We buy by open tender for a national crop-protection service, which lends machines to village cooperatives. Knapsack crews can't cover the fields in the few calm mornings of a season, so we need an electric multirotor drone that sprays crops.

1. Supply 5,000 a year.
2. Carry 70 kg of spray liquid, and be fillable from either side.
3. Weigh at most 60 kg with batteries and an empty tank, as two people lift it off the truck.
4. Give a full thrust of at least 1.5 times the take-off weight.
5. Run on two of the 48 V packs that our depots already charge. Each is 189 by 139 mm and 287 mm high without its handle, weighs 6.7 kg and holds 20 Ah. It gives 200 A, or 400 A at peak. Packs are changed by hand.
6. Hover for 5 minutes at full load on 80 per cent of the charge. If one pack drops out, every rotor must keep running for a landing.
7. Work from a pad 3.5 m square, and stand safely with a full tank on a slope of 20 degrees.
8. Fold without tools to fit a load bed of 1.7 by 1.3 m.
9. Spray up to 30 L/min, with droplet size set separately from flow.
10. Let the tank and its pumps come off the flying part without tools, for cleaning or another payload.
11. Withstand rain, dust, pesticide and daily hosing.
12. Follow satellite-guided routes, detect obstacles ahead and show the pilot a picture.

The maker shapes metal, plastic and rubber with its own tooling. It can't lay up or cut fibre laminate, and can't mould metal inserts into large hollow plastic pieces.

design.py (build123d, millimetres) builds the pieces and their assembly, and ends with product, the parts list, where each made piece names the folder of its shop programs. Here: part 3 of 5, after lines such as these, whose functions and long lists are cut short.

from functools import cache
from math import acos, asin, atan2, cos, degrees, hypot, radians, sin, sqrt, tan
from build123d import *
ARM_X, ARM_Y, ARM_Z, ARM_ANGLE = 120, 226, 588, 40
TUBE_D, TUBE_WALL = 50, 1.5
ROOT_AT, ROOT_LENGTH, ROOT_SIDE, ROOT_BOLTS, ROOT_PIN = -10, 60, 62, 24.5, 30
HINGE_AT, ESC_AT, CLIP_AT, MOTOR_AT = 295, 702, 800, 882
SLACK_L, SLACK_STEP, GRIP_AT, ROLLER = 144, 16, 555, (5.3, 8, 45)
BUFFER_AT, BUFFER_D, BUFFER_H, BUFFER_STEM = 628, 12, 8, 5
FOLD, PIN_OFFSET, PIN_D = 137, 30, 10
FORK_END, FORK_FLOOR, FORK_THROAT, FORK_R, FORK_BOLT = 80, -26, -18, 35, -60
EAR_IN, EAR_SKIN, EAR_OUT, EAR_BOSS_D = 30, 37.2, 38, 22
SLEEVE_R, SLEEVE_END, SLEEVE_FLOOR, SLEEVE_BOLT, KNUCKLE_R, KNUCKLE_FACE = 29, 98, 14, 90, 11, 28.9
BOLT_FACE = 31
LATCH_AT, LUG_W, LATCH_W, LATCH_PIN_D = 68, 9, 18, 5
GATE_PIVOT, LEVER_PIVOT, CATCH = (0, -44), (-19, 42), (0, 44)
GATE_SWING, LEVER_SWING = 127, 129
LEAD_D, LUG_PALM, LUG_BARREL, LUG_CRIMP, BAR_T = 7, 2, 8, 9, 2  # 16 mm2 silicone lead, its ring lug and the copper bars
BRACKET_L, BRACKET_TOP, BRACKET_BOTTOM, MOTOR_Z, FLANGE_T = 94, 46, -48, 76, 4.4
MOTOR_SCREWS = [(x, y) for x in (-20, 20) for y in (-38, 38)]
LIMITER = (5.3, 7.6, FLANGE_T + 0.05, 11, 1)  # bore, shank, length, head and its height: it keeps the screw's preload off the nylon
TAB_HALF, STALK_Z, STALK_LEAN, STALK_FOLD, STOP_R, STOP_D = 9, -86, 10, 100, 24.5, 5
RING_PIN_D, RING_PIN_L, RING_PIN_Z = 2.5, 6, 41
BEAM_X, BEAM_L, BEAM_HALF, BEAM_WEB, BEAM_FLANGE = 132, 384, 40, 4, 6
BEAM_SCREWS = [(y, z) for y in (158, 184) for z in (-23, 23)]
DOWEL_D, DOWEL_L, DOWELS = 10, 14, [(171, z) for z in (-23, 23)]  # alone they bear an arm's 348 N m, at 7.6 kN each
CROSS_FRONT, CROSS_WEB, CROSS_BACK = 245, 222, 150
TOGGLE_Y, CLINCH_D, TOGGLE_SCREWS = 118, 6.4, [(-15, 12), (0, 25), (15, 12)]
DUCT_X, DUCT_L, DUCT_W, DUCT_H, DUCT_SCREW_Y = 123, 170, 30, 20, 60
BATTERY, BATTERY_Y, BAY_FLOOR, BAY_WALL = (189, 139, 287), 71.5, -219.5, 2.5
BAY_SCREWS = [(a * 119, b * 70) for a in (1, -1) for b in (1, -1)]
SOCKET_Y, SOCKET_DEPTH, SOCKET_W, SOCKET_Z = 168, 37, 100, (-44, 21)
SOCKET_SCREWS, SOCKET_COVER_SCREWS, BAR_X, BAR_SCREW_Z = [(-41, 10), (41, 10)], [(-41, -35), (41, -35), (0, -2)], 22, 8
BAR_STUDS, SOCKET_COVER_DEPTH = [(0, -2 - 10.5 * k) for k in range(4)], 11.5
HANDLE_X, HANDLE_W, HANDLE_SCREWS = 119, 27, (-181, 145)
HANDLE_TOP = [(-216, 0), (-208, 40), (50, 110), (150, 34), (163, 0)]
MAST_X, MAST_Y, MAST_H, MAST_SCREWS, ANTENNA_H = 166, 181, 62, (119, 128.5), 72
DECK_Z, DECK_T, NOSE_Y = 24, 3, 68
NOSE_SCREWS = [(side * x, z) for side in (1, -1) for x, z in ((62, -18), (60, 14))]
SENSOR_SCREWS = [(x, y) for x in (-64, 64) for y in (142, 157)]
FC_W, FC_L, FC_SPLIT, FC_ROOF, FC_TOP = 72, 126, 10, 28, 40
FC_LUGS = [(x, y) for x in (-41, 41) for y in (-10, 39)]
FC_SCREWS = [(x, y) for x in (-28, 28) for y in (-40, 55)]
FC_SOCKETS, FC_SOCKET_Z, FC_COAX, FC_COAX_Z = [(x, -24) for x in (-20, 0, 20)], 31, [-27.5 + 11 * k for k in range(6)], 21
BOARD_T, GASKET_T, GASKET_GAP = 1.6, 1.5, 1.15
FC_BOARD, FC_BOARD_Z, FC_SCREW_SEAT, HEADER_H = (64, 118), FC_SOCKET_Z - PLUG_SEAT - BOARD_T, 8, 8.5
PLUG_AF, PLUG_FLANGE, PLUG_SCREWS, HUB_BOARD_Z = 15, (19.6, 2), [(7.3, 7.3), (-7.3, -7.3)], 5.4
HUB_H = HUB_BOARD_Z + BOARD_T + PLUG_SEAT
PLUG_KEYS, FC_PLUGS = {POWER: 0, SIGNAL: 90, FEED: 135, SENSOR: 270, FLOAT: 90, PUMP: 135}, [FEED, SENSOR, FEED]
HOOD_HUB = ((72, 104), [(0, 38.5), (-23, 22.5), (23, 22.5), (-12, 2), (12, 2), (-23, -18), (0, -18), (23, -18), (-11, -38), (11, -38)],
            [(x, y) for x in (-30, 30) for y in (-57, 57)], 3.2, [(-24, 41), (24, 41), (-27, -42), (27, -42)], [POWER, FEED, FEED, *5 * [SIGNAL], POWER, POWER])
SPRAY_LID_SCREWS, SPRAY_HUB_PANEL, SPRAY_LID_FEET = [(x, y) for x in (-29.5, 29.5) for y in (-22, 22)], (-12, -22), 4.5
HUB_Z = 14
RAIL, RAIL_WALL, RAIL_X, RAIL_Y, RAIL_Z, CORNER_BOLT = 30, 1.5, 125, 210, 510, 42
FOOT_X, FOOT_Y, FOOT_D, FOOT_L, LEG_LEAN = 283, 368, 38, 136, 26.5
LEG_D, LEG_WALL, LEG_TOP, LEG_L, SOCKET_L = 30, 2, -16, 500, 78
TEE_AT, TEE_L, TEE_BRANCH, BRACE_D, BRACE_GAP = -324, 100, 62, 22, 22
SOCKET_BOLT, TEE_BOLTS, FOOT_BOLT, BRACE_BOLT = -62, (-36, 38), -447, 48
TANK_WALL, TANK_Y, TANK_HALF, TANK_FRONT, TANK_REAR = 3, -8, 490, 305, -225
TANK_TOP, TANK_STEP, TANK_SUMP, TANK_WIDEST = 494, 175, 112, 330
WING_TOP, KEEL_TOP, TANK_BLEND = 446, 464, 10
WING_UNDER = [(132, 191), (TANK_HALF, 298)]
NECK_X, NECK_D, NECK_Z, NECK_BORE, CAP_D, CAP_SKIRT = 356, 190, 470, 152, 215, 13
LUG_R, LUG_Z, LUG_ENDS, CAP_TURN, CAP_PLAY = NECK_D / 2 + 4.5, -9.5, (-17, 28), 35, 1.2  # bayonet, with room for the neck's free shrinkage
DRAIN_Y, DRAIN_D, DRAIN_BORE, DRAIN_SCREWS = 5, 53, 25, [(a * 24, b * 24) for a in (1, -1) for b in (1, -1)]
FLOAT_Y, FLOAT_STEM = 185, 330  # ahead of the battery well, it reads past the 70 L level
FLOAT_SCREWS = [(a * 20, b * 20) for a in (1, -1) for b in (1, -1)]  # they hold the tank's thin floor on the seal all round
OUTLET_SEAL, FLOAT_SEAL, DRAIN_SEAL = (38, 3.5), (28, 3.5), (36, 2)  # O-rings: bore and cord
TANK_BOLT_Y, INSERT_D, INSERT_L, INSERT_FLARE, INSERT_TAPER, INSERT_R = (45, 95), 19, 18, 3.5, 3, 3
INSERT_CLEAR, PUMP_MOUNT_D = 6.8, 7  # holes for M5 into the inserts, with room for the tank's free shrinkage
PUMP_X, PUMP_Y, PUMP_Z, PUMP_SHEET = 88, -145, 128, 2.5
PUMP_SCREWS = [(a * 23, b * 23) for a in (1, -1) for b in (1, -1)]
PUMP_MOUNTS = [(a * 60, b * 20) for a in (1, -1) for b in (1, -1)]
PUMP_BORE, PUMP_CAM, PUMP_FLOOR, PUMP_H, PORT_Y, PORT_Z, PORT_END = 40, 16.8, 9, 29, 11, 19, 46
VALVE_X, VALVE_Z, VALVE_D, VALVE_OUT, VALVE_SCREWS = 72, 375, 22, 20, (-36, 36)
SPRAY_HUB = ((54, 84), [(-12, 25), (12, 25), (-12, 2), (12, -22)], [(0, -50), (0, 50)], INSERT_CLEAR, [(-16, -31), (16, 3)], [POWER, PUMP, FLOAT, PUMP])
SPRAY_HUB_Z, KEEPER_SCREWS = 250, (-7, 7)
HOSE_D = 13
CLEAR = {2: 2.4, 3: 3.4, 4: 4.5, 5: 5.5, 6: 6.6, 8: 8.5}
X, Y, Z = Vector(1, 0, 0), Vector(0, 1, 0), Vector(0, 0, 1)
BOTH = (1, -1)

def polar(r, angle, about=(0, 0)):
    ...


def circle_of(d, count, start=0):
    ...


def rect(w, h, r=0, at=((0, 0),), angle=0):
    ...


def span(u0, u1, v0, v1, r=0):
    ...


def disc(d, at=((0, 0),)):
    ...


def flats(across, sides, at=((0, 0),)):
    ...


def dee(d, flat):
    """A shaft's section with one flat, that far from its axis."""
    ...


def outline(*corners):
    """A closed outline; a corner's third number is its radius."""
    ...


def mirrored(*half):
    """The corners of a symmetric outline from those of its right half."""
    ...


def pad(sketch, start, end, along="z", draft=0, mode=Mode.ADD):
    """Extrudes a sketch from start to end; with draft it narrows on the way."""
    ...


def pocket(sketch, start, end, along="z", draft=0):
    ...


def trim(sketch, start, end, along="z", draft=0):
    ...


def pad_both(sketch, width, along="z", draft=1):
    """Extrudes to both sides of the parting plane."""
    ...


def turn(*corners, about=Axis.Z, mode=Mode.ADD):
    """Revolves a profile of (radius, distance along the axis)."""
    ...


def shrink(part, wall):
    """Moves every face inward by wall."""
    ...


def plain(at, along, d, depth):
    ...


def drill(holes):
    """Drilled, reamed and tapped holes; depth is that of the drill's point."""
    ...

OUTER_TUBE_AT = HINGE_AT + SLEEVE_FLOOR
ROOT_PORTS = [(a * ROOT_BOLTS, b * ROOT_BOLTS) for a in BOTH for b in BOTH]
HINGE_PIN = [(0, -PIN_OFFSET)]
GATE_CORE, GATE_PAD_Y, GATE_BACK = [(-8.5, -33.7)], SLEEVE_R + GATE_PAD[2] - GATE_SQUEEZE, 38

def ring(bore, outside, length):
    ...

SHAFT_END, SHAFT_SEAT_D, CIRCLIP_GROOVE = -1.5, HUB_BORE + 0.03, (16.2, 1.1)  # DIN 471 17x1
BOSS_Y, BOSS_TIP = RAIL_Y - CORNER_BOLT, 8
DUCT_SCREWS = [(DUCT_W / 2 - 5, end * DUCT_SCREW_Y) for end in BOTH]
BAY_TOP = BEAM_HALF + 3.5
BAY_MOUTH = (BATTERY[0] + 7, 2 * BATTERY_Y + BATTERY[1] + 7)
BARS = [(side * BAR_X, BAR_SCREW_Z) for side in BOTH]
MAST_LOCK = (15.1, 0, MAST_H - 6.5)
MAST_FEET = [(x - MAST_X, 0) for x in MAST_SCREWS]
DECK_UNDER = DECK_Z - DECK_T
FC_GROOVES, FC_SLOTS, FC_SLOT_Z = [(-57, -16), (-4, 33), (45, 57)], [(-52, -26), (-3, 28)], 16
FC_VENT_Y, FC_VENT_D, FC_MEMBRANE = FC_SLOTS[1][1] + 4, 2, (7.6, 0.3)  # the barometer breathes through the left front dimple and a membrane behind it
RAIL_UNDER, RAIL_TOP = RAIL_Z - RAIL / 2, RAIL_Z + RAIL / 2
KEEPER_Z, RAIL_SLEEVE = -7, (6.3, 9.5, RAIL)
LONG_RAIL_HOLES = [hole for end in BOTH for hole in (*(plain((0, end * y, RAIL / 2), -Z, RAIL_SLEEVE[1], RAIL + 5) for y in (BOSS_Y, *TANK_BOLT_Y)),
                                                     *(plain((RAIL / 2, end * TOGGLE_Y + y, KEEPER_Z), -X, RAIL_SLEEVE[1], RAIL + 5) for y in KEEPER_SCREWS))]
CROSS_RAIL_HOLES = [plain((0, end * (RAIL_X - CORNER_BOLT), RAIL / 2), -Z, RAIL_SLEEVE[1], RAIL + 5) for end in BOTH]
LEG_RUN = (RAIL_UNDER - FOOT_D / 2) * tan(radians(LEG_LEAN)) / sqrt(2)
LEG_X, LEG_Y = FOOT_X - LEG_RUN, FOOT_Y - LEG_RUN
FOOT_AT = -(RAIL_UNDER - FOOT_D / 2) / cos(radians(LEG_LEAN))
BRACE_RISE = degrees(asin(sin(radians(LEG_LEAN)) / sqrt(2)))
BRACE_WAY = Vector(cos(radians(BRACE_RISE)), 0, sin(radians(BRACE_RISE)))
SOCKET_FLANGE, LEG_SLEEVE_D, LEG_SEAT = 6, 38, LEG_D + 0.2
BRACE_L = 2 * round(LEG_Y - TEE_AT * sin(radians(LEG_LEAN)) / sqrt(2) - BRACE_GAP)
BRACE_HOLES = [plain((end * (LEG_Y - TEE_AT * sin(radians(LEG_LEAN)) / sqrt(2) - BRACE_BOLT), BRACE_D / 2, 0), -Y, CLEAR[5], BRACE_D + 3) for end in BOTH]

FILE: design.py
def make_brace():
    with BuildPart() as p:
        pad(disc(BRACE_D) - disc(BRACE_D - 2 * LEG_WALL), -BRACE_L / 2, BRACE_L / 2, "x")
        drill(BRACE_HOLES)
    return p.part


TEE_SCREWS = [*((0, z) for z in TEE_BOLTS), polar(BRACE_BOLT, BRACE_RISE)]


def tee_bores():
    with BuildPart() as p:
        pad(disc(LEG_D), -TEE_L, TEE_L)
        turn((0, 0), (BRACE_D / 2, 0), (BRACE_D / 2, 2 * TEE_BRANCH), (0, 2 * TEE_BRANCH), about=Axis((0, 0, 0), BRACE_WAY))
    return p.part

def make_tee_right():
    r = BRACE_D / 2 + 3.5
    with BuildPart() as p:
        with BuildPart():
            pad(disc(LEG_SLEEVE_D - 1), -TEE_L, TEE_L)
            trim(rect(60, TEE_L), 0, 25, "y", 1)
        with BuildPart():
            turn((0, 0), (r, 0), (r, 80), (0, 80), about=Axis((0, 0, 0), BRACE_WAY))
            trim(rect(2 * TEE_BRANCH, 60, angle=BRACE_RISE), 0, 25, "y", 1)
        pad(disc(12.5, TEE_SCREWS), 9, LEG_SLEEVE_D / 2, "y", 3)
        add(tee_bores(), mode=Mode.SUBTRACT)
        pocket(disc(CLEAR[5] + 0.2, TEE_SCREWS), LEG_SLEEVE_D / 2, 9, "y", 1)
    return p.part


def make_tee_left():
    with BuildPart() as p:
        mirror(make_tee_right(), Plane.XZ)
    return p.part


FOOT_TOP, FOOT_FLOOR = 102, LEG_TOP - LEG_L - FOOT_AT


def foot_pockets():  # cored from the sole
    with BuildPart() as p:
        for side in BOTH:
            x, z = polar(side * 36, BRACE_RISE)
            pad(rect(34, 9, 4, [(x, 0)]), -45, z + 3, draft=1)
    return p.part


def foot_slit():
    with BuildPart() as p:
        pad(rect(LEG_SLEEVE_D + 4, 3), FOOT_TOP, FOOT_TOP - 40, draft=0.6)
    return p.part


def make_foot():
    r = FOOT_D / 2
    with BuildPart() as p:
        turn((0, -FOOT_L / 2), (r, -FOOT_L / 2, r - 1), (r, FOOT_L / 2, r - 1), (0, FOOT_L / 2), about=Axis((0, 0, 0), BRACE_WAY))
        pad(disc(LEG_SLEEVE_D - 1), 0, FOOT_TOP)
        pad(disc(12, [(0, FOOT_BOLT - FOOT_AT)]), -LEG_SLEEVE_D / 2, LEG_SLEEVE_D / 2, "y")
        pocket(disc(LEG_D - 0.8), FOOT_FLOOR, FOOT_TOP)
        pocket(disc(18), FOOT_FLOOR, -6, draft=2)
        add(foot_slit(), mode=Mode.SUBTRACT)
        add(foot_pockets(), mode=Mode.SUBTRACT)
        pocket(disc(CLEAR[5], [(0, FOOT_BOLT - FOOT_AT)]), -20, 20, "y")
    return p.part


KEEPER_T, KEEPER_W, KEEPER_R, KEEPER_LEGS, KEEPER_ANGLE = 2, 26, 2, (22, 7), 100
BAIL_Z = KEEPER_LEGS[0] - 7


def make_keeper():
    """Flat on the rail, with y up from its screws."""
    centre = (BAIL_Z, KEEPER_T + KEEPER_R)
    corner = [(BAIL_Z + r * tan(radians(KEEPER_ANGLE / 2)), centre[1] - r) for r in (KEEPER_R, KEEPER_R + KEEPER_T)]
    tip = [polar(KEEPER_LEGS[1], KEEPER_ANGLE, polar(r, KEEPER_ANGLE - 90, centre)) for r in (KEEPER_R, KEEPER_R + KEEPER_T)]
    with BuildPart() as p:
        pad(outline((-7, 0), (*corner[1], KEEPER_R + KEEPER_T), tip[1], tip[0], (*corner[0], KEEPER_R), (-7, KEEPER_T)), -KEEPER_W / 2, KEEPER_W / 2, "x")
        pocket(disc(CLEAR[5], [(x, 0) for x in KEEPER_SCREWS]), 0, KEEPER_T)
    return p.part


def make_toggle_latch():
    """Shut, on the side beam's web, with y up from the arms' axis."""
    bail = (RAIL_Z + KEEPER_Z + BAIL_Z - ARM_Z, RAIL_X + RAIL / 2 + KEEPER_T + KEEPER_R - BEAM_X - BEAM_WEB)
    with BuildPart() as p:
        pad(outline(*mirrored((12, -30, 3), (12, -4), (22, 4, 3), (22, 20, 3), (8, 31, 3))), 0, 3)
        pad(outline((-30, 3), (-30, 17, 6), (-4, 17, 10), (16, 9), (16, 3)), -9, 9, "x")
        pad(disc(8, [(-12, bail[1])]), -19, 19, "x")
        pad(disc(4, [bail]), -18, 18, "x")
        pad(disc(3.6, [(side * 16, bail[1]) for side in BOTH]), bail[0], -12, "y")
        pocket(disc(CLEAR[5], TOGGLE_SCREWS), 0, 3)
    return p.part


# Tank

TANK_WELL = (BAY_MOUTH[0] + 14, BAY_MOUTH[1] + 14, ARM_Z + BAY_FLOOR - 10)
WELL_DRAIN, WELL_DRAIN_D = (-VALVE_X, -130, TANK_WELL[2] + 8), 14  # rain and wash water leave the battery well behind the left valve
TANK_HANGERS = [(a * RAIL_X, b * y, TANK_TOP) for a in BOTH for b in BOTH for y in TANK_BOLT_Y]  # 94 N each: 0.7 MPa in its boss, 0.2 in the weld
TANK_INSERTS = [*((at, Z) for at in TANK_HANGERS), *(((x, PUMP_Y + y, TANK_STEP), -Z) for x, y in PUMP_MOUNTS), *(((x, FLOAT_Y + y, TANK_SUMP), -Z) for x, y in FLOAT_SCREWS),
                *(((x, DRAIN_Y + y, TANK_SUMP), -Z) for x, y in DRAIN_SCREWS), *(((x, TANK_REAR, VALVE_Z), -Y) for x in VALVE_SCREWS),
                *(((y, TANK_REAR, SPRAY_HUB_Z), -Y) for _, y in SPRAY_HUB[2])]
TANK_GRIP = (90, 88, 10)
TANK_HOLES = [plain((0, FLOAT_Y, TANK_SUMP), Z, 24, 13), plain((0, DRAIN_Y, TANK_SUMP), Z, DRAIN_BORE, 13)]


def neck_lug():
    """Its ramp draws the cap down onto the seal and over a detent, and its heel stops the turn."""
    heel, toe = LUG_ENDS
    with BuildPart() as p:
        pad(outline((heel, LUG_Z - 2.5), (-13, LUG_Z - 2.5), (-13, LUG_Z), (12.3, LUG_Z), (13.3, LUG_Z - 0.6), (16, LUG_Z - 0.6), (toe, LUG_Z + 2.2), (toe, LUG_Z + 3),
                    (-8, LUG_Z + 3), (heel, LUG_Z + 1)), 85, LUG_R + 1, "x")
        trim(disc(2 * LUG_R), LUG_Z - 3, 0)
    return p.part


def insert_room(wall):
    """The blind, flared and tapered pocket for an insert, or with wall the closed boss that forms round it."""
    def flank(depth):
        return INSERT_D / 2 - INSERT_FLARE + wall - (depth - INSERT_FLARE) * tan(radians(INSERT_TAPER)), -depth

    mitre = wall * tan(radians(22.5))
    with BuildPart() as p:
        turn((0, 1), (INSERT_D / 2 + mitre, 1), (INSERT_D / 2 + mitre, -wall), flank(INSERT_FLARE + mitre), (*flank(INSERT_L + wall), INSERT_R + wall), (0, -INSERT_L - wall))
    return p.part


def well_drain(wall):
    """A tunnel from the well's floor through the rear wall; its taper gives the fall."""
    r, length = WELL_DRAIN_D / 2 + wall, 120
    with BuildPart() as p:
        turn((0, 0), (r, 0), (r + length * tan(radians(1.5)), length), (0, length), about=Axis(WELL_DRAIN, -Y))
    return p.part


def tank_lobe(front, side, plan, r, wall):
    """A rounded block from its front, side and plan views."""
    with BuildPart() as p:
        pad(offset(outline(*front), -r, mode=Mode.PRIVATE), -400, 400, "y")
        for view, along in ((side, "x"), (plan, "z")):
            if view:
                trim(offset(outline(*view), -r, mode=Mode.PRIVATE), -600, 600, along)
        offset(amount=r - wall)
    return p.part


def rounded_box(sketch, start, end, along, r, draft=0):
    with BuildPart() as p:
        pad(sketch, start, end, along, draft)
        fillet(p.edges(), r)
    return p.part


@cache
def tank_body(wall=0):
    """The tank's outside, or with wall the room in it."""
    y, lug, insert, drain = TANK_Y, neck_lug(), insert_room(wall), well_drain(wall)
    wings = tank_lobe(mirrored(*WING_UNDER, (TANK_HALF, WING_TOP)), None,
                      mirrored((100, y - 180), (412, y - 158), (TANK_HALF + 8, y - 68), (TANK_HALF + 8, y + 78), (412, y + 160), (100, y + 180)), 26, wall)
    shoulders = tank_lobe(mirrored((250, 380), (250, 432), (158, TANK_TOP)), mirrored((150, 370), (118, TANK_TOP + 6)), None, 16, wall)
    well = rounded_box(rect(TANK_WELL[0] + 11 + 2 * wall, TANK_WELL[1] + 11 + 2 * wall), 600, TANK_WELL[2] - wall, "z", 18 + wall, 1.5)
    grip = rounded_box(rect(TANK_GRIP[0] + 2 * wall, TANK_GRIP[1] + 2 * wall, 0, [(0, TANK_WIDEST)]), TANK_FRONT - TANK_GRIP[2] - wall, 400, "y", 16 + wall)
    with BuildPart() as p:
        pad(outline(*mirrored((78, TANK_SUMP - 4), (104, 150), (130, TANK_WIDEST), (98, 475))), -400, 400, "y")
        trim(outline((TANK_FRONT, 126), (TANK_FRONT, 425), (250, KEEL_TOP), (-200, KEEL_TOP), (TANK_REAR, 440), (TANK_REAR, TANK_STEP), (-72, TANK_STEP), (-42, TANK_SUMP),
                     (225, TANK_SUMP)), -600, 600, "x")
        fillet(p.edges(), 14)
        shrink(p.part, wall)
        add(wings)
        fillet(p.edges(Select.NEW), TANK_BLEND + wall)
        add(shoulders)
        fillet(p.edges(Select.NEW), 5 + wall)
        pad(disc(NECK_D - 2 * wall, [(side * NECK_X, y) for side in BOTH]), 400, NECK_Z - wall)
        fillet(p.edges(Select.NEW), 5 + wall)
        fillet(p.edges().filter_by(lambda e: abs(e.center().Z + wall - NECK_Z) < 0.01 and e.length > 500), 6 - wall)
        for recess in (grip, well, drain):
            add(recess, mode=Mode.SUBTRACT)
            fillet(p.edges(Select.NEW), 6 - wall)
        with Locations(*(Plane(at, z_dir=out) for at, out in TANK_INSERTS)):
            add(insert, mode=Mode.SUBTRACT)
        if not wall:
            with Locations(*((side * NECK_X, y, NECK_Z) for side in BOTH)), PolarLocations(0, 4):
                add(lug)
    return p.part


def make_tank():
    with BuildPart() as p:
        add(tank_body())
        add(tank_body(TANK_WALL), mode=Mode.SUBTRACT)
        pocket(disc(NECK_BORE, [(side * NECK_X, TANK_Y) for side in BOTH]), NECK_Z - 6, NECK_Z)
        drill(TANK_HOLES)
    return p.part


def make_tank_insert():
    with BuildPart() as p:
        add(insert_room(0))
        pocket(disc(INSERT_D + 1) - disc(13), 0, 1)
        pocket(disc(5), 1, 4 - INSERT_L)
    return p.part


CAP_SEAL, CAP_UNDER, VENT_DISC = (164, 176, 4), 2.7, (7.6, 38, 1)


def cap_windows():
    """Over each lug, so that the cap leaves a two-plate mould."""
    with BuildPart() as p:
        for k in range(4):
            pad((disc(2 * (LUG_R + CAP_PLAY) + 1.1) - disc(NECK_D + 2 * CAP_PLAY - 0.6)) & rect(20, 25, 0, [polar(LUG_R, 90 * k)], 90 * k), 14, LUG_Z, draft=0.6)
    return p.part


def make_tank_cap():
    r, top, rim = LUG_R + CAP_PLAY, CAP_UNDER + 2.5, CAP_SEAL[0] / 2
    with BuildPart() as p:
        turn((4, CAP_UNDER + 9), (5.1, CAP_UNDER + 9), (5.2, CAP_UNDER + 8), (40, CAP_UNDER + 8), (72, CAP_UNDER), (rim - 1.7, CAP_UNDER), (rim - 1.5, 0.8), (rim, 0.8), (rim, CAP_UNDER), (r, CAP_UNDER), (r + 0.16, -CAP_SKIRT),
             (r + 2.8, -CAP_SKIRT), (r + 3.2, 11.5), (CAP_D / 2, 11.5), (CAP_D / 2, 14), (r + 0.8, 14), (r + 0.6, top), (72.3, top), (40.3, top + 8), (4, top + 8))
        for k in range(12):  # grip ribs
            pad(rect(3.4, 2.4, 0, [polar(r + 3.7, 30 * k + 15)], 30 * k + 15), 11.5, -CAP_SKIRT, draft=1)
        pad((disc(2 * r + 2) - disc(NECK_D + 2 * CAP_PLAY)) & (rect(CAP_D, 24) + rect(24, CAP_D)), LUG_Z, LUG_Z - 2.8)
        add(cap_windows(), mode=Mode.SUBTRACT)
        pocket(disc(4, circle_of(26, 4)), 0, 15)
    return p.part


def make_cap_seal():
    return ring(*CAP_SEAL)


def make_vent_flap():
    with BuildPart() as p:
        turn((0, 7), (14, 7), (32, 2.5), (32, 0), (29.5, 0), (13.5, 4.5), (4.3, 4.5), (3.95, 0),
             (3.95, -1.5), (4.7, -1.6), (4.65, -2.4), (3.95, -2.5), (3.95, -3.5), (4.7, -3.6), (4.65, -4.5), (3, -8), (0, -8))  # one bead for the cap, one for the disc
        pad(span(30, 46, -7, 7, 4), 0.4, 2.5)
        for angle in (45, 135):  # air ways under the rim
            pocket(rect(12, 9, 0, circle_of(58, 2, angle), angle), 0, 1.2)
    return p.part


def make_vent_disc():  # lies under the vent holes: it lets air in, and liquid presses it shut
    return ring(*VENT_DISC)


def make_strainer():
    r = NECK_BORE / 2
    with BuildPart() as p:
        turn((0, -40), (r - 4, -40), (r - 0.6, 0), (r + 2.7, 0), (r + 2.7, CAP_UNDER - 0.7), (r - 1.9, CAP_UNDER - 0.7), (r - 5.3, -38.6), (0, -38.6))
        for k in range(-6, 7):
            reach = sqrt((r - 9) ** 2 - (9 * k) ** 2)
            pocket(rect(2.5, reach - 3, 0, [(9 * k, side * (reach + 3) / 2) for side in BOTH]), -40, -38)
    return p.part


OUTLET_Z, OUTLET_END, OUTLET_DECK, OUTLET_MOUTH, BARB_D = -15, 46, -4, -36, 11
DRAIN_THREAD, DRAIN_PITCH, DRAIN_PLUG_L, FILTER_D, FILTER_L = 36, 1.5, 9, 29, OUTLET_DECK - OUTLET_MOUTH - 1
OUTLET_HOLES = [{**plain((0, 0, OUTLET_MOUTH), Z, DRAIN_THREAD - DRAIN_PITCH, 25), "tap": DRAIN_THREAD, "pitch": DRAIN_PITCH, "tap_depth": DRAIN_PLUG_L + 2.5}]


def barb(start, end, about):
    way = 1 if end > start else -1
    turn((0, start), (BARB_D / 2 + 0.6, start), (BARB_D / 2, end - way * 3), (BARB_D / 2 - 0.5, end), (0, end), about=about)


def seal_groove(bore, cord):
    """Sunk in a face at z = 0: the ring is squeezed by a quarter, and fills four fifths of it."""
    with BuildPart() as p:
        pad(disc(bore + 2.6 * cord) - disc(bore), 0, -0.75 * cord)
    return p.part


def outlet_room():
    with BuildPart() as p:
        pad(disc(DRAIN_THREAD - 1.8), OUTLET_MOUTH, OUTLET_DECK, draft=0.6)
        pad(disc(DRAIN_BORE + 0.2), OUTLET_DECK, 0, draft=1)
    return p.part


def outlet_moulding():
    r = DRAIN_D / 2
    with BuildPart() as p:
        turn((0, OUTLET_MOUTH), (20.8, OUTLET_MOUTH), (21.1, -6), (r - 0.1, -5.2), (r, -1), (r - 0.1, 0), (0, 0))
        for side in BOTH:
            pad(rect(80, 12, 5.5, angle=side * 45), -1, -5, draft=1)
        pocket(disc(INSERT_CLEAR, DRAIN_SCREWS), -5, -1, draft=0.6)
        for side in BOTH:
            barb(side * 15, side * OUTLET_END, Axis((0, 0, OUTLET_Z), X))
            pocket(disc(8, [(0, OUTLET_Z)]), side * OUTLET_END, side * 15, "x", 0.6)
        add([outlet_room(), seal_groove(*OUTLET_SEAL)], mode=Mode.SUBTRACT)
    return p.part


def make_outlet():
    with BuildPart() as p:
        add(outlet_moulding())
        drill(OUTLET_HOLES)
    return p.part


def make_drain_plug():  # unscrewed by hand, it drains the tank and brings the filter out
    with BuildPart() as p:
        pad(disc(DRAIN_THREAD + 9), -4, 0)
        add(seal_groove(*DRAIN_SEAL), mode=Mode.SUBTRACT)
        pad(disc(DRAIN_THREAD), 0, DRAIN_PLUG_L)
        pad(rect(5, DRAIN_THREAD + 8, 2), -4, -16)
        pocket(disc(FILTER_D + 0.2), DRAIN_PLUG_L, 1)
    return p.part


def make_filter():  # its windows are covered with mesh
    with BuildPart() as p:
        add(ring(FILTER_D - 3, FILTER_D, FILTER_L))
        for along in "xy":
            pocket(span(-8, 8, DRAIN_PLUG_L, FILTER_L - 2, 2), -FILTER_D, FILTER_D, along)
    return p.part


def make_float_sensor():
    with BuildPart() as p:
        turn((0, -17), (15, -17), (18, -13), (18, -5), (21, -5), (21, 0), (11.8, 0), (11.8, 4), (4, 4), (4, 12), (11, 12), (11, 42), (4, 42), (4, FLOAT_STEM), (0, FLOAT_STEM))
        for side in BOTH:
            pad(rect(2 * hypot(*FLOAT_SCREWS[0]) + 14, 14, 6.5, angle=side * 45), -5, -1)
        add(seal_groove(*FLOAT_SEAL), mode=Mode.SUBTRACT)
        pocket(disc(INSERT_CLEAR, FLOAT_SCREWS), -5, -1)
    return p.part


# Pumps: z runs outward along the shaft from the bracket's face, y is up

PUMP_TOP, PUMP_BRACKET_W, PUMP_BEND, PUMP_SPIGOT = TANK_STEP - 1 - PUMP_Z, 64, 3, 22
# The cam displaces about 5.7 cm3 a turn: 20 L/min at 3500 rpm, 15 after slip.
PUMP_GROOVE = (20.9, 23.1, 1.15)
IMPELLER_L, IMPELLER_D, IMPELLER_HUB = PUMP_H - PUMP_FLOOR + 0.2, PUMP_BORE + 1.2, 12  # squeezed at both faces and all round


def make_pump_bracket():
    x, t, r = PUMP_X, PUMP_SHEET, PUMP_BEND
    with BuildPart() as p:
        pad(outline(*mirrored((x, PUMP_TOP, r + t), (x, -32), (x - t, -32), (x - t, PUMP_TOP - t, r))), -PUMP_BRACKET_W / 2, PUMP_BRACKET_W / 2, "y")
        pocket(disc(CLEAR[4], PUMP_SCREWS) + disc(PUMP_SPIGOT + 0.4), -x, x, "x")
        pocket(disc(PUMP_MOUNT_D, PUMP_MOUNTS), PUMP_TOP - t, PUMP_TOP)
    return p.part


def pump_room():
    with BuildPart() as p:
        pad(disc(PUMP_BORE + 0.4) & span(-30, 30, -30, PUMP_CAM + 0.2), PUMP_H, PUMP_FLOOR, draft=0.6)
    return p.part


def cam_relief():
    with BuildPart() as p:
        pad(span(-13, 13, PUMP_CAM + 3.6, 30), 0, PUMP_H - 3, draft=0.6)
    return p.part


def make_pump_housing():
    r = PUMP_BORE / 2 + 4
    with BuildPart() as p:
        turn((0, -1.2), (PUMP_SPIGOT / 2, -1.2), (PUMP_SPIGOT / 2 + 0.3, PUMP_FLOOR - 3), (r, PUMP_FLOOR - 3), (r + 0.2, PORT_Z), (r, PUMP_H), (0, PUMP_H))
        for end in (0, PUMP_H):
            pad(disc(9, PUMP_SCREWS), PORT_Z, end, draft=0.6)
            for k in range(4):
                pad(rect(8, 3, 0, [polar(26.5, 45 + 90 * k)], 45 + 90 * k), PORT_Z, end or PUMP_FLOOR - 3, draft=0.6)
        for side in BOTH:
            barb(side * 14, side * PORT_END, Axis((0, PORT_Y, PORT_Z), X))
            pocket(disc(8, [(PORT_Y, PORT_Z)]), side * PORT_END, side * 8, "x", 0.6)
        add([pump_room(), cam_relief()], mode=Mode.SUBTRACT)
        pocket(disc(16), -1.2, 5, draft=0.6)
        pocket(disc(8.6), 5, PUMP_FLOOR, draft=1)
        pocket(disc(CLEAR[4] + 0.2, PUMP_SCREWS), 0, PORT_Z, draft=0.6)
        pocket(disc(CLEAR[4], PUMP_SCREWS), PUMP_H, PORT_Z, draft=0.6)
    return p.part


def make_pump_cover():
    with BuildPart() as p:
        pad(rect(56, 56, 5), 0, 4, draft=2)
        pocket(disc(2 * PUMP_GROOVE[1]) - disc(2 * PUMP_GROOVE[0]), 0, PUMP_GROOVE[2])
        pocket(disc(CLEAR[4], PUMP_SCREWS), 0, 4)
    return p.part


def make_impeller():
    with BuildPart() as p:
        with BuildSketch():
            Circle(9)
            with PolarLocations(12.5, 6):
                Rectangle(12, 2.4)
            with PolarLocations(IMPELLER_D / 2 - 1.8, 6):
                Circle(1.8)
            add(flats(IMPELLER_HUB - 0.6, 6), mode=Mode.SUBTRACT)
        extrude(amount=IMPELLER_L)
    return p.part


def make_impeller_hub():  # carries the torque from the shaft's flat into the rubber
    with BuildPart() as p:
        pad_both(flats(IMPELLER_HUB, 6), IMPELLER_L - 0.8, draft=0.6)
        for side in BOTH:
            pocket(dee(8.3, 3.15), side * IMPELLER_L / 2, 0, draft=0.6)
    return p.part


def make_pump_motor():
    with BuildPart() as p:
        turn((4.05, 0), (25, 0), (25, -30), (27, -31), (27, -48), (0, -48), (0, -30), (4.05, -30))
        pad(rect(56, 56, 5) - disc(8.1), 0, -9)
        with BuildPart():
            pad(rect(2.5, 54, 0, [(x, 0) for x in range(-18, 19, 6)]), -48, -55)
            trim(disc(50), -48, -55)
        pocket(disc(4, PUMP_SCREWS), 0, -9)
    return p.part


def make_pump_shaft():
    with BuildPart() as p:
        pad(disc(8), -29.9, PUMP_SHEET + PUMP_FLOOR)
        pad(dee(8, 3), PUMP_SHEET + PUMP_FLOOR, PUMP_SHEET + PUMP_H - 2)
    return p.part


VALVE_CLIPS = [(x, -VALVE_OUT) for x in (-VALVE_X, 0, VALVE_X)]
VALVE_BAR_HOLES = [plain((x, -4, 0), Y, INSERT_CLEAR, 7) for x in VALVE_SCREWS]


def valve_bar_moulding():
    with BuildPart() as p:
        with BuildSketch(mode=Mode.PRIVATE) as plan:
            add(span(-VALVE_X - 6, VALVE_X + 6, -4, 0, 1))
            add(rect(3.4, 6, 0, [(x, -5) for x, _ in VALVE_CLIPS]))
            add(disc(VALVE_D + 5, VALVE_CLIPS))
            add(disc(VALVE_D, VALVE_CLIPS), mode=Mode.SUBTRACT)
            add(span(-100, 100, -VALVE_OUT - 4, -40), mode=Mode.SUBTRACT)
        pad_both(plan.sketch, 16, draft=0.6)
    return p.part


def make_valve_bar():
    with BuildPart() as p:
        add(valve_bar_moulding())
        drill(VALVE_BAR_HOLES)
    return p.part


def inline_body(tail):
    r = VALVE_D / 2
    half = [(r, 8.2), (r + 1.5, 8.2), (r + 1.5, 20), (tail / 2, 24), (tail / 2, 36), (0, 36)]
    turn(*half, *((u, -v) for u, v in reversed(half)))


def make_check_valve():
    with BuildPart() as p:
        inline_body(BARB_D)
        pocket(disc(8), -40, 40)
    return p.part


def make_payload_connector():
    with BuildPart() as p:
        inline_body(12)
    return p.part


# Standard parts

CAP_HEADS = {2: (3.8, 2, 1.5), 4: (7, 4, 3), 5: (8.5, 5, 4), 6: (10, 6, 5)}
BUTTON_HEADS = {3: (5.7, 1.65, 2), 4: (7.6, 2.2, 2.5), 5: (9.5, 2.75, 3), 6: (10.5, 3.3, 4), 8: (14, 4.4, 5)}
PAN_HEADS = {2.2: (4.2, 1.8), 2.9: (5.5, 2.4), 4.2: (8, 3.5)}
WASHERS = {6: (6.4, 12, 1.6), 8: (8.4, 16, 1.6)}
LOCK_NUTS = {4: (7, 3.2, 5), 5: (8, 4.7, 6.2), 6: (10, 5.2, 7), 8: (13, 6.8, 9.2)}


def make_cap_screw(d, length):
    head, high, key = CAP_HEADS[d]
    with BuildPart() as p:
        turn((0, -length), (d / 2 - 0.5, -length), (d / 2, 0.5 - length), (d / 2, 0), (head / 2, 0), (head / 2, high - 0.4), (head / 2 - 0.4, high), (0, high))
        pocket(flats(key, 6), high * 0.45, high)
    return p.part


def make_button_screw(d, length):
    head, high, key = BUTTON_HEADS[d]
    with BuildPart() as p:
        turn((0, -length), (d / 2 - 0.4, -length), (d / 2, 0.4 - length), (d / 2, 0), (head / 2, 0), (head / 2, high * 0.2), (head * 0.4, high * 0.65), (key * 0.65, high), (0, high))
        pocket(flats(key, 6), high * 0.35, high)
    return p.part


def make_tapping_screw(d, length):
    head, high = PAN_HEADS[d]
    with BuildPart() as p:
        turn((0, -length), (d / 10, -length), (d / 2, 0.8 * d - length), (d / 2, 0), (head / 2, 0), (head / 2, high * 0.6), (head / 3, high), (0, high))
        pocket(rect(d, 0.7) + rect(0.7, d), high / 2, high)
    return p.part


def make_lock_nut(d):
    across, high, total = LOCK_NUTS[d]
    with BuildPart() as p:
        pad(flats(across, 6), 0, high)
        pad(disc(across * 0.9), high, total)
        pocket(disc(d), 0, total)
    return p.part


def make_knurled_nut():
    with BuildPart() as p:
        turn((3, 0), (6, 0), (6, 7.8), (12, 7.8), (12, 13.8), (3, 13.8))
    return p.part


def make_dowel(d, length, lead=0.4):
    with BuildPart() as p:
        pad(disc(d), 0, length)
        chamfer(p.edges().filter_by(GeomType.CIRCLE), lead)
    return p.part


def make_drive_pin():
    r = RING_PIN_D / 2 + 0.04
    with BuildPart() as p:
        turn((0, 1.5), (1.6, 1.5, 1.5), (2.3, 0), (r, 0), (r, 0.5 - RING_PIN_L), (r - 0.3, -RING_PIN_L), (0, -RING_PIN_L))
    return p.part


def make_o_ring(bore, cord):
    with BuildPart() as p:
        Torus((bore + cord) / 2, cord / 2)
    return p.part


def flanged(bore, outside, length, flange_d, flange):
    """A flanged bush or bearing ring; the flange stands on z = 0."""
    with BuildPart() as p:
        turn((bore / 2, flange), (flange_d / 2, flange), (flange_d / 2, 0), (outside / 2, 0), (outside / 2, -length), (bore / 2, -length))
    return p.part


def make_circlip():
    with BuildPart() as p:
        add(ring(CIRCLIP_GROOVE[0], 21.5, 1))
        pocket(span(0, 12, -1.5, 1.5), 0, 1)
    return p.part


def make_hose_clamp():
    with BuildPart() as p:
        pad(disc(HOSE_D + 1.2), -3.5, 3.5)
        pocket(disc(HOSE_D), -3.5, 3.5)
    return p.part


# Assembly. Each put() places copies, gives them to a body and adds a step to the order.

# Arms: number, side, end, the way that it folds (+1 anticlockwise), the way that its rotor turns
ARMS = [(1, 1, 1, -1, -1), (2, -1, 1, 1, 1), (3, -1, -1, -1, -1), (4, 1, -1, 1, 1)]
# Rotors at rest: heading of the clamp, teeter, fold of either blade
ROTOR_POSES = {1: (20, -2, 0, 0), 2: (30, 6, 0, 0), 3: (149, 8.5, 118, -58), 4: (30, 8.5, 42, -10)}
# Rotors stowed: turn of the clamp from across the arm, fold of either blade
STOWED = {1: (14, 90, -94), 2: (-14, 94, -90), 3: (-54, 118, -61), 4: (54, 61, -118)}
WORLD, CENTRE = Location(), Location((0, 0, ARM_Z))
NOSE = CENTRE * Pos(0, CROSS_FRONT, 0)
ENDS = [CENTRE, CENTRE * Rot(0, 0, 180)]
FRAME = "frame"
places, bodies = {}, {FRAME: []}
joins, joints, stops, limbs, drives, bends, cables, order = [], [], [], [], [], [], [], []


def spot(frame, point):
    return (frame * Pos(Vector(point))).position


def heading(frame, direction):
    return spot(frame, direction) - frame.position


def on(frame, point, z=Z, x=None):
    return frame * Plane(Vector(point), x_dir=x, z_dir=z).location


def copy_of(piece, place, body):
    places.setdefault(piece, []).append(place)
    bodies.setdefault(body, []).append(f"{piece}-{len(places[piece])}")
    return bodies[body][-1]


def put(steps, piece, place, way=Z, travel=40, body=FRAME, join=None):
    """One copy, which comes from way in its own frame; join is (the other copy, how)."""
    name = copy_of(piece, place, body)
    steps.append({"put": [name], "from": heading(place, way), "travel": travel} if steps else {"put": [name]})
    if join:
        joins.append([name, *join])
    return name


def fasten(steps, piece, frame, points, out, body=FRAME, travel=None):
    """Screws or nuts that bear at points and come from the direction out."""
    length = float(piece.rpartition("x")[2]) if "x" in piece else 14
    names = [copy_of(piece, on(frame, point, out), body) for point in points]
    steps.append({"put": names, "from": heading(frame, out), "travel": travel or length + 2})
    return names


def bolt(steps, size, length, frame, centres, half, out=Y, body=FRAME):
    fasten(steps, f"Screw M{size}x{length}", frame, [Vector(c) + out * half for c in centres], out, body)
    fasten(steps, f"Lock nut M{size}", frame, [Vector(c) - out * half for c in centres], -out, body)


def group(steps, name, inner, direction, travel):
    steps += [{"group": name, "steps": inner}, {"put": [f"@{name}"], "from": direction, "travel": travel}]


def hinge(name, parent, body, frame, point, axis, **words):
    joints.append({"name": name, "type": "hinge", "on": parent, "moves": body, "at": spot(frame, point), "axis": heading(frame, axis), **words})


def bearing(steps, kind, place, way, travel, seat, inner_body, outer_body):
    rings = [copy_of(f"{kind} inner ring", place, inner_body), copy_of(f"{kind} outer ring", place, outer_body)]
    steps.append({"put": rings, "from": heading(place, way), "travel": travel})
    joins.append([rings[1], seat, "press"])
    return rings[0]


def raised(points, z):
    return [(*point, z) for point in points]


def in_groove(seal):
    return Pos(0, 0, -0.375 * seal[1])


def fit_bar(steps, piece, place, studs, way, body=FRAME, join=None):
    """A copper bar, with nuts clinched into its underside."""
    inner = []
    bar = put(inner, piece, place, body=body, join=join)
    for stud in studs:
        put(inner, "Terminal nut", on(place, (*stud, 0), -Z), Z, 10, body, (bar, "press"))
    group(steps, bar.lower(), inner, heading(place, way), 30)


def fit_lug(steps, place, body=FRAME):
    put(steps, "Ring lug", place, Z, 15, body)
    fasten(steps, "Screw M5x8", place, [(0, 0, LUG_PALM)], Z, body, 20)


def fit_plugs(steps, frame, sockets, kinds, screw):
    for socket, kind in zip(sockets, kinds):
        put(steps, kind, frame * Pos(*socket, 0), Z, 25)
        fasten(steps, screw, frame * Pos(*socket, 0), raised(PLUG_SCREWS, PLUG_FLANGE[1]), Z, travel=20)


def fit_hub(steps, name, hub, frame, lid_screws=()):
    inner = []
    put(inner, f"{name} case", frame)
    put(inner, f"{name} board", frame * Pos(0, 0, HUB_BOARD_Z), -Z, 20)
    fasten(inner, "Tapping screw 2.9x9.5", frame, raised(hub[4], HUB_BOARD_Z), -Z)
    put(inner if lid_screws else steps, f"{name} gasket", frame * Pos(0, 0, -(GASKET_T + GASKET_GAP) / 2), -Z if lid_screws else Z, 20)
    if lid_screws:
        put(inner, f"{name} lid", frame, -Z, 20)
        fasten(inner, "Tapping screw 2.9x9.5", frame, raised(lid_screws, -2.5), -Z)
    group(steps, name.lower(), inner, heading(frame, Z), 30)
    fit_plugs(steps, frame * Pos(0, 0, HUB_H), hub[1], hub[5], "Tapping screw 2.2x6.5")


def leg_frames(side, end):
    up = Vector(-side * LEG_RUN, -end * LEG_RUN, RAIL_UNDER - FOOT_D / 2).normalized()
    return [on(WORLD, (side * LEG_X, end * LEG_Y, RAIL_UNDER), up, x - up * x.dot(up)) for x in (Z, -end * Y)]


PUMPS = {side: on(WORLD, (side * PUMP_X, PUMP_Y, PUMP_Z), side * X, side * Y) for side in BOTH}
SPRAY_HUB_AT = on(WORLD, (0, TANK_REAR - 1 - SPRAY_LID_FEET, SPRAY_HUB_Z), -Y, -Z)
VALVE_BAR_AT = Pos(0, TANK_REAR - 1, VALVE_Z)

def assemble_spray_module(steps):
    rails = []
    for k, (piece, reach, holes) in enumerate(2 * [("Long rail", RAIL_X, LONG_RAIL_HOLES), ("Cross rail", RAIL_Y, CROSS_RAIL_HOLES)]):
        place = Rot(0, 0, 90 * k) * Pos(reach, 0, RAIL_Z)
        rails.append(put(steps, piece, place, X))
        for hole in holes:
            put(steps, "Rail sleeve", on(place, hole["at"], hole["along"]), -Z, join=(rails[-1], "weld"))
    joins.extend([a, b, "weld"] for a, b in zip(rails, rails[1:] + rails[:1]))
    for side in BOTH:
        for end in BOTH:
            keeper = on(WORLD, (side * (RAIL_X + RAIL / 2), end * TOGGLE_Y, RAIL_Z + KEEPER_Z), side * X, side * Y)
            put(steps, "Keeper", keeper)
            bolt(steps, 5, 40, keeper, [(x, 0, (KEEPER_T - RAIL) / 2) for x in KEEPER_SCREWS], (KEEPER_T + RAIL) / 2, Z)
            socket, leg = leg_frames(side, end)
            put(steps, "Leg socket", socket, -Z)
            boss, nut = (side * RAIL_X, end * BOSS_Y), (side * (RAIL_X - CORNER_BOLT), end * RAIL_Y)
            fasten(steps, "Screw M6x45", WORLD, raised([boss, nut], RAIL_UNDER - SOCKET_FLANGE), -Z)
            put(steps, "Locating boss", Pos(*boss, RAIL_TOP))
            fasten(steps, "Lock nut M6", WORLD, [(*nut, RAIL_TOP)], Z)
            put(steps, "Leg", leg, -Z, 70)
            bolt(steps, 5, 45, leg, [(0, 0, SOCKET_BOLT)], LEG_SLEEVE_D / 2, side * end * Y)

    inner = []
    tank = put(inner, "Tank", WORLD)
    for point, out in TANK_INSERTS:
        put(inner, "Tank insert", on(WORLD, point, out), Z, 25, join=(tank, "weld"))
    group(steps, "tank", inner, -Z, 120)
    fasten(steps, "Hanger screw M5x40", WORLD, [(x, y, RAIL_TOP) for x, y, _ in TANK_HANGERS], Z)

    drain = Pos(0, DRAIN_Y, TANK_SUMP)
    inner = []
    put(inner, "Outlet", drain)
    put(inner, "Outlet seal", drain * in_groove(OUTLET_SEAL))
    group(steps, "outlet", inner, -Z, 20)
    fasten(steps, "Screw M5x14", drain, raised(DRAIN_SCREWS, -5), -Z, travel=30)
    inner, plug = [], drain * Pos(0, 0, OUTLET_MOUTH)
    put(inner, "Drain plug", plug)
    put(inner, "Drain seal", plug * in_groove(DRAIN_SEAL))
    put(inner, "Filter", plug * Pos(0, 0, 1))
    group(steps, "drain plug", inner, -Z, 40)
    inner, sensor = [], Pos(0, FLOAT_Y, TANK_SUMP)
    put(inner, "Float sensor", sensor)
    put(inner, "Float seal", sensor * in_groove(FLOAT_SEAL), Z, FLOAT_STEM + 5)
    group(steps, "float", inner, -Z, FLOAT_STEM + 5)
    fasten(steps, "Screw M5x14", sensor, raised(FLOAT_SCREWS, -5), -Z)

    bracket = Pos(0, PUMP_Y, PUMP_Z)
    put(steps, "Pump bracket", bracket, -Z)
    fasten(steps, "Screw M5x14", bracket, raised(PUMP_MOUNTS, PUMP_TOP - PUMP_SHEET), -Z)
    for side, pump in PUMPS.items():
        name = "right pump" if side > 0 else "left pump"
        motor = [copy_of("Pump motor", pump * Pos(0, 0, -PUMP_SHEET), FRAME), copy_of("Pump shaft", pump * Pos(0, 0, -PUMP_SHEET), name)]
        steps.append({"put": motor, "from": heading(pump, -Z), "travel": 35})
        inner = []
        housing = put(inner, "Pump housing", pump)
        put(inner, "Lip seal", pump, -Z, 10, join=(housing, "press"))
        group(steps, f"{name} housing", inner, heading(pump, Z), 35)
        inner = []
        hub = put(inner, "Impeller hub", pump * Pos(0, 0, (PUMP_FLOOR + PUMP_H) / 2), body=name)
        impeller = put(inner, "Impeller", pump * Pos(0, 0, PUMP_FLOOR - 0.1), Z, 25, name, (hub, "press"))
        group(steps, f"{name} impeller", inner, heading(pump, Z), 25)
        put(steps, "Pump seal", pump * Pos(0, 0, PUMP_H + PUMP_GROOVE[2] / 2), Z, 10)
        cover = put(steps, "Pump cover", pump * Pos(0, 0, PUMP_H), Z, 10)
        fasten(steps, "Screw M4x45", pump, raised(PUMP_SCREWS, PUMP_H + 4), Z)
        hinge(name, FRAME, name, pump, (0, 0, 0), -side * Z)  # the vanes leave the cam at the front port, which is the inlet
        drives.append({"joint": name, "by": motor, "rated": 0.36, "peak": 0.7, "speed": 25200})
        bends.extend([impeller, wall] for wall in (housing, cover))

    bar = put(steps, "Valve bar", VALVE_BAR_AT, -Y)
    fasten(steps, "Screw M5x14", VALVE_BAR_AT, [(x, -4, 0) for x in VALVE_SCREWS], -Y)
    for x, y in VALVE_CLIPS:
        put(steps, "Check valve" if x else "Payload connector", VALVE_BAR_AT * Pos(x, y, 0), -Y, join=(bar, "snap"))
    for side in BOTH:
        fasten(steps, "Hose clamp", drain, [(side * (OUTLET_END - 7), 0, OUTLET_Z)], side * X)
        for way in BOTH:
            fasten(steps, "Hose clamp", PUMPS[side], [(way * (PORT_END - 7), PORT_Y, PORT_Z)], way * X)
            fasten(steps, "Hose clamp", VALVE_BAR_AT, [(side * VALVE_X, -VALVE_OUT, way * 30)], way * Z)
    fit_hub(steps, "Spray hub", SPRAY_HUB, SPRAY_HUB_AT, SPRAY_LID_SCREWS)
    fasten(steps, "Screw M5x14", SPRAY_HUB_AT, raised(SPRAY_HUB[2], 2.5), Z)

    for side in BOTH:
        legs = [(leg_frames(side, end)[1], side * end) for end in BOTH]
        for leg, out in legs:
            put(steps, "Tee right" if out > 0 else "Tee left", leg * Pos(0, 0, TEE_AT), out * Y)
        leg, out = legs[0]
        tee = spot(leg, (0, 0, TEE_AT))
        put(steps, "Brace", on(WORLD, (tee.X, 0, tee.Z), Y.cross(heading(leg, out * Y)), Y), -Y, 30)  # the tank's wing rests on it
        for leg, out in legs:
            put(steps, "Tee left" if out > 0 else "Tee right", leg * Pos(0, 0, TEE_AT), -out * Y, 30)
            put(steps, "Foot", leg * Pos(0, 0, FOOT_AT), -Z, 95)
            bolt(steps, 5, 45, leg, [*((x, 0, TEE_AT + z) for x, z in TEE_SCREWS), (0, 0, FOOT_BOLT)], LEG_SLEEVE_D / 2, out * Y)
        neck = Pos(side * NECK_X, TANK_Y, NECK_Z) * Rot(0, 0, 90)
        put(steps, "Strainer", neck, Z, 50)
        inner = []
        cap = put(inner, "Tank cap", neck)
        put(inner, "Cap seal", neck * Pos(0, 0, (CAP_UNDER - CAP_SEAL[2]) / 2), -Z)
        flap = put(inner, "Vent flap", neck * Pos(0, 0, CAP_UNDER + 10.5), join=(cap, "snap"))
        put(inner, "Vent disc", neck * Pos(0, 0, CAP_UNDER + 8 - VENT_DISC[2]), -Z, join=(flap, "snap"))
        joins.append([cap, tank, "snap"])
        group(steps, f"cap {side}", inner, Z, 30)
        steps[-1]["turn"] = {"at": neck.position, "axis": Z, "angle": CAP_TURN}


HANDLE_SLOPE = degrees(atan2(HANDLE_TOP[2][1] - HANDLE_TOP[1][1], HANDLE_TOP[2][0] - HANDLE_TOP[1][0]))
STRIPS = {side: CENTRE * Pos(side * HANDLE_X, HANDLE_TOP[1][0], BEAM_HALF + HANDLE_TOP[1][1]) * Rot(HANDLE_SLOPE, 0, 0) * Pos(0, 170, -3) for side in BOTH}


def bar_stud(pole, way):
    """Where the lead leaves a bus bar for the arm on the right (1) or left (-1), or for the other socket (0); those that cross have a level each."""
    return BAR_STUDS[3 if not way else 0 if way == pole else 1 if pole > 0 else 2]


def bar_lug(end, pole, way):
    return on(end, (pole * BAR_X, SOCKET_Y, bar_stud(pole, way)[1]), -Y, way * X if way else -Z)


def assemble_centre(steps):
    crossbeams = [put(steps, "Crossbeam", end, Y) for end in ENDS]
    for end in ENDS:
        beam = end * Pos(BEAM_X, 0, 0)
        inner = []
        web = put(inner, "Side beam", beam)
        for y, z in ((way * TOGGLE_Y + y, z) for y, z in TOGGLE_SCREWS for way in BOTH):
            put(inner, "Clinch nut", on(beam, (0, y, z), -X), Z, 25, join=(web, "press"))
        group(steps, web.lower(), inner, heading(beam, X), 40)
        fasten(steps, "Beam screw M5x14", beam, [(BEAM_WEB, way * y, z) for y, z in BEAM_SCREWS for way in BOTH], X)
        for place in (on(beam, (BEAM_WEB + 1, way * y, z), -X) for y, z in DOWELS for way in BOTH):
            put(steps, "Beam dowel", place, -Z, 20, join=(crossbeams[place.position.Y < 0], "press"))
        duct = end * Pos(DUCT_X, 0, -BEAM_HALF)
        put(steps, "Cable duct", duct, -Z)
        fasten(steps, "Screw M4x8", duct, raised(DUCT_SCREWS, -2), -Z)
    for end in ENDS:
        socket = end * Pos(0, SOCKET_Y, 0)
        put(steps, "Socket shell", socket, -Y, 60)
        fasten(steps, "Screw M4x10", socket, [(x, SOCKET_DEPTH - 3, z) for x, z in SOCKET_SCREWS], -Y, travel=45)
        for pole in BOTH:
            fit_bar(steps, "Bus bar", on(socket, (pole * BAR_X, BAR_T, 0), -Y, X), [bar_stud(pole, way) for way in (1, -1, 0)], Z)
        fasten(steps, "Tapping screw 4.2x13", socket, [(x, 0, z) for x, z in BARS], -Y)
        put(steps, "Data contact", socket, -Y)
        put(steps, "Hub fuse", end * Pos(4, 176, -44), -Y, 20)


def close_centre(steps):
    """Once the arms have brought their leads."""
    for end in ENDS:
        socket = end * Pos(0, SOCKET_Y, 0)
        for pole in BOTH:
            for way in (1, -1, 0):
                fit_lug(steps, bar_lug(end, pole, way))
        put(steps, "Socket cover", socket, -Y)
        fasten(steps, "Tapping screw 2.9x9.5", socket, [(x, -2.5, z) for x, z in SOCKET_COVER_SCREWS], -Y, travel=60)
    put(steps, "Battery bay", CENTRE, Z, 280)
    fasten(steps, "Screw M4x10", CENTRE, raised(BAY_SCREWS, BAY_TOP), Z)
    for side in BOTH:
        handle, inner = CENTRE * Pos(side * HANDLE_X, 0, BEAM_HALF), []
        put(inner, "Strip antenna", STRIPS[side], -Z, join=(put(inner, "Handle", handle), "glue"))
        group(steps, f"handle {side}", inner, Z, 30)
        fasten(steps, "Screw M4x10", handle, [(0, y, 4) for y in HANDLE_SCREWS], Z, travel=60)
        mast = on(CENTRE, (side * MAST_X, MAST_Y, BEAM_HALF), Z, side * X)
        put(steps, "Antenna mast", mast)
        fasten(steps, "Screw M4x10", mast, raised(MAST_FEET, 4), Z)
        put(steps, "Post antenna", mast * Pos(0, 0, MAST_H))
        fasten(steps, "Screw M3x10", mast, [MAST_LOCK], X)


HOOD_HUB_AT, COMPUTER_AT = on(NOSE, (0, NOSE_Y, HUB_Z), -Z, -X), NOSE * Pos(0, NOSE_Y, DECK_Z)


def assemble_nose(steps):
    deck = put(steps, "Hood frame", NOSE, Y)
    fasten(steps, "Screw M5x20", NOSE, [(x, 4.45 - (DECK_UNDER - z) * tan(radians(0.6)), z) for x, z in NOSE_SCREWS], Y)
    fit_hub(steps, "Hood hub", HOOD_HUB, HOOD_HUB_AT)
    fasten(steps, "Tapping screw 2.9x9.5", HOOD_HUB_AT, raised(HOOD_HUB[2], 2.5), Z)
    inner = []
    case = put(inner, "Computer case", COMPUTER_AT)
    wall = COMPUTER_AT * Pos((4.5 - FC_W) / 2, FC_VENT_Y, FC_SPLIT) * Rot(0, 1.5, 0)
    put(inner, "Vent membrane", on(wall, (0, 0, FC_SLOT_Z - FC_SPLIT), X), Z, 10, join=(case, "glue"))
    fasten(inner, "Antenna socket", COMPUTER_AT, [(x, 0.2 - FC_L / 2, FC_COAX_Z) for x in FC_COAX], -Y)
    put(inner, "Computer board", COMPUTER_AT * Pos(0, 0, FC_BOARD_Z), -Z)
    put(inner, "Computer gasket", COMPUTER_AT * Pos(0, 0, FC_SPLIT - (GASKET_T + GASKET_GAP) / 2), -Z)
    put(inner, "Computer base", COMPUTER_AT, -Z)
    fasten(inner, "Screw M3x16", COMPUTER_AT, raised(FC_SCREWS, FC_SCREW_SEAT), -Z, travel=25)
    group(steps, "flight computer", inner, Z, 30)
    fasten(steps, "Tapping screw 2.9x9.5", COMPUTER_AT, raised(FC_LUGS, 2.5), Z)
    fit_plugs(steps, COMPUTER_AT * Pos(0, 0, FC_SOCKET_Z), FC_SOCKETS, FC_PLUGS, "Screw M2x6")
    put(steps, "Sensor module", NOSE, -Z, 20)
    fasten(steps, "Screw M4x14", NOSE, raised(SENSOR_SCREWS, DECK_Z), Z)
    put(steps, "Hood", NOSE, Z, 60, join=(deck, "snap"))


def arm_frame(side, end):
    return CENTRE * Pos(side * ARM_X, end * ARM_Y, 0) * Rot(0, 0, arm_heading(side, end))


def arm_heading(side, end):
    return end * (ARM_ANGLE if side > 0 else 180 - ARM_ANGLE)


def stalk_frame(arm):
    return arm * Pos(MOTOR_AT, 0, STALK_Z) * Rot(0, -STALK_LEAN, 0)


def assemble_fold(steps, k, arm, hand):
    body, root = f"arm {k}", arm * Pos(ROOT_AT, 0, 0)
    fold, latch = arm * Pos(HINGE_AT, 0, 0) * Rot(90 + 90 * hand, 0, 0), arm * Pos(HINGE_AT + LATCH_AT, 0, 0) * Rot(0, 0, 90 + 90 * hand)
    block = put(steps, "Arm root", root, X)
    fasten(steps, "Screw M6x70", root, [(ROOT_LENGTH, *port) for port in ROOT_PORTS], X)
    inner = []
    tube = put(inner, "Inner tube", root, join=(block, "glue"))
    put(inner, "Harness grip", root * Pos(10, 0, 0), -X, 25, join=(tube, "press"))
    put(inner, "Root grommet", root, -X, 15, join=(tube, "press"))
    put(inner, "Harness bush", arm * Pos(HINGE_AT - 75, 0, 0) * Rot(0, 0, 180), -X, 70, join=(tube, "press"))
    group(steps, tube.lower(), inner, heading(arm, X), 70)
    bolt(steps, 5, 70, root, [(ROOT_PIN, 0, 0)], BOLT_FACE, hand * Y)
    fork = put(steps, "Hinge fork", fold, X, 60, join=(tube, "glue"))
    put(steps, "Bolt sleeve", on(fold, (FORK_BOLT, -ROLLER[2] / 2, 0), Y, X), X, 150)
    bolt(steps, 5, 70, fold, [(FORK_BOLT, 0, 0)], BOLT_FACE)

    inner = []
    sleeve = put(inner, "Hinge sleeve", fold, body=body)
    for side in BOTH:
        put(inner, "Hinge bush", on(fold, (*HINGE_PIN[0], side * KNUCKLE_FACE), side * Z), Z, 14, body, (sleeve, "press"))
    tube = put(inner, "Outer tube", arm * Pos(OUTER_TUBE_AT, 0, 0), X, 90, body, (sleeve, "glue"))
    put(inner, "Bolt sleeve", on(fold, (SLEEVE_BOLT, -ROLLER[2] / 2, 0), Y, X), -X, 110, body)
    put(inner, "Harness bush", arm * Pos(HINGE_AT + 75, 0, 0), -X, 100, body, (tube, "press"))
    put(inner, "Harness grip", arm * Pos(GRIP_AT, 0, 0), X, 380, body, (tube, "press"))
    bolt(inner, 5, 70, fold, [(SLEEVE_BOLT, 0, 0)], BOLT_FACE, -Y, body)
    put(inner, "Arm buffer", on(arm, (BUFFER_AT, 0, -TUBE_D / 2), -Z), Z, 10, body, (tube, "press"))
    group(steps, body, inner, heading(fold, -Y), 80)
    pin = arm * Pos(HINGE_AT, hand * PIN_OFFSET, 0)
    put(steps, "Hinge pin", pin * Pos(0, 0, EAR_OUT), Z, 95)
    fasten(steps, "Washer M8", pin, [(0, 0, -EAR_OUT)], -Z, travel=20)
    fasten(steps, "Lock nut M8", pin, [(0, 0, -EAR_OUT - WASHERS[8][2])], -Z)

    inner = []
    gate = put(inner, "Latch gate", latch, body=f"gate {k}")
    cushion = put(inner, "Gate pad", on(latch, (0, -GATE_PAD_Y, 0), Y, X), Z, 10, f"gate {k}", (gate, "glue"))
    group(steps, f"gate {k}", inner, heading(latch, -Y), 40)
    put(steps, "Latch pin", on(latch, (-LATCH_W / 2, *GATE_PIVOT), X), Z, 20, join=(fork, "press"))
    lever = put(steps, "Latch lever", latch, Z, 40, f"lever {k}")
    steps[-1] = {"put": [lever], "path": [heading(latch, Y) * 2.5, heading(latch, Z) * 70]}
    put(steps, "Latch pin", on(latch, (-LATCH_W / 2, *LEVER_PIVOT), X), Z, 20, f"gate {k}", (gate, "press"))
    catch = put(steps, "Latch pin", on(latch, (-LATCH_W / 2, *CATCH), X), Z, 20, join=(fork, "press"))

    opened = {f"safety {k}": 5}
    limbs.append({"name": f"safety {k}", "of": lever, "box": [[-8, 36.5, -13], [8, 43, 26]], "at": spot(latch, (0, 40.7, 26)), "axis": heading(latch, X), "range": [0, 5]})
    hinge(f"lever {k}", f"gate {k}", f"lever {k}", latch, (0, *LEVER_PIVOT), X, range=[0, LEVER_SWING], after=dict(opened), holds_by=[lever, fork])
    opened[f"lever {k}"] = LEVER_SWING
    hinge(f"gate {k}", FRAME, f"gate {k}", latch, (0, *GATE_PIVOT), X, range=[0, GATE_SWING], after=dict(opened), holds_by=[lever, catch])
    opened[f"gate {k}"] = GATE_SWING
    hinge(f"fold {k}", FRAME, body, pin, (0, 0, 0), hand * Z, range=[0, FOLD], after=opened | parked(k), holds_by=[cushion, sleeve])
    stops.extend({"joint": f"{joint} {k}", "at": angle, "between": pair} for joint, angle, pair in (
        ("fold", 0, [sleeve, fork]), ("fold", FOLD, [sleeve, fork]), ("gate", 0, [cushion, sleeve]), ("gate", GATE_SWING, [gate, fork]),
        ("lever", 0, [lever, catch]), ("lever", LEVER_SWING, [lever, gate])))


def spread(k):
    """Joint values at which rotor k is level with its blades out."""
    _, tilt, a, b = ROTOR_POSES[k]
    return {f"blade {k}a": -a, f"blade {k}b": -b, f"teeter {k}": -tilt}


def parked(k, turns=0, swing=0, fold_a=86, fold_b=-86):
    """Joint values at which both blades of rotor k lie folded back over the arm."""
    _, side, end, _, spin = ARMS[k - 1]
    start, tilt, a, b = ROTOR_POSES[k]
    return {f"blade {k}a": fold_a - a, f"blade {k}b": fold_b - b, f"teeter {k}": -tilt,
            f"rotor {k}": (arm_heading(side, end) - 90 - start) % 360 - 180 + swing + 360 * spin * turns}


def fit_bracket_half(steps, frame, body):
    inner = []
    half = put(inner, "Motor bracket", frame, body=body)
    for x, y in MOTOR_SCREWS[1::2]:
        put(inner, "Compression limiter", on(frame, (x, y, MOTOR_Z - LIMITER[2]), -Z), Z, 10, body, (half, "press"))
    group(steps, half.lower(), inner, heading(frame, Y), 40)
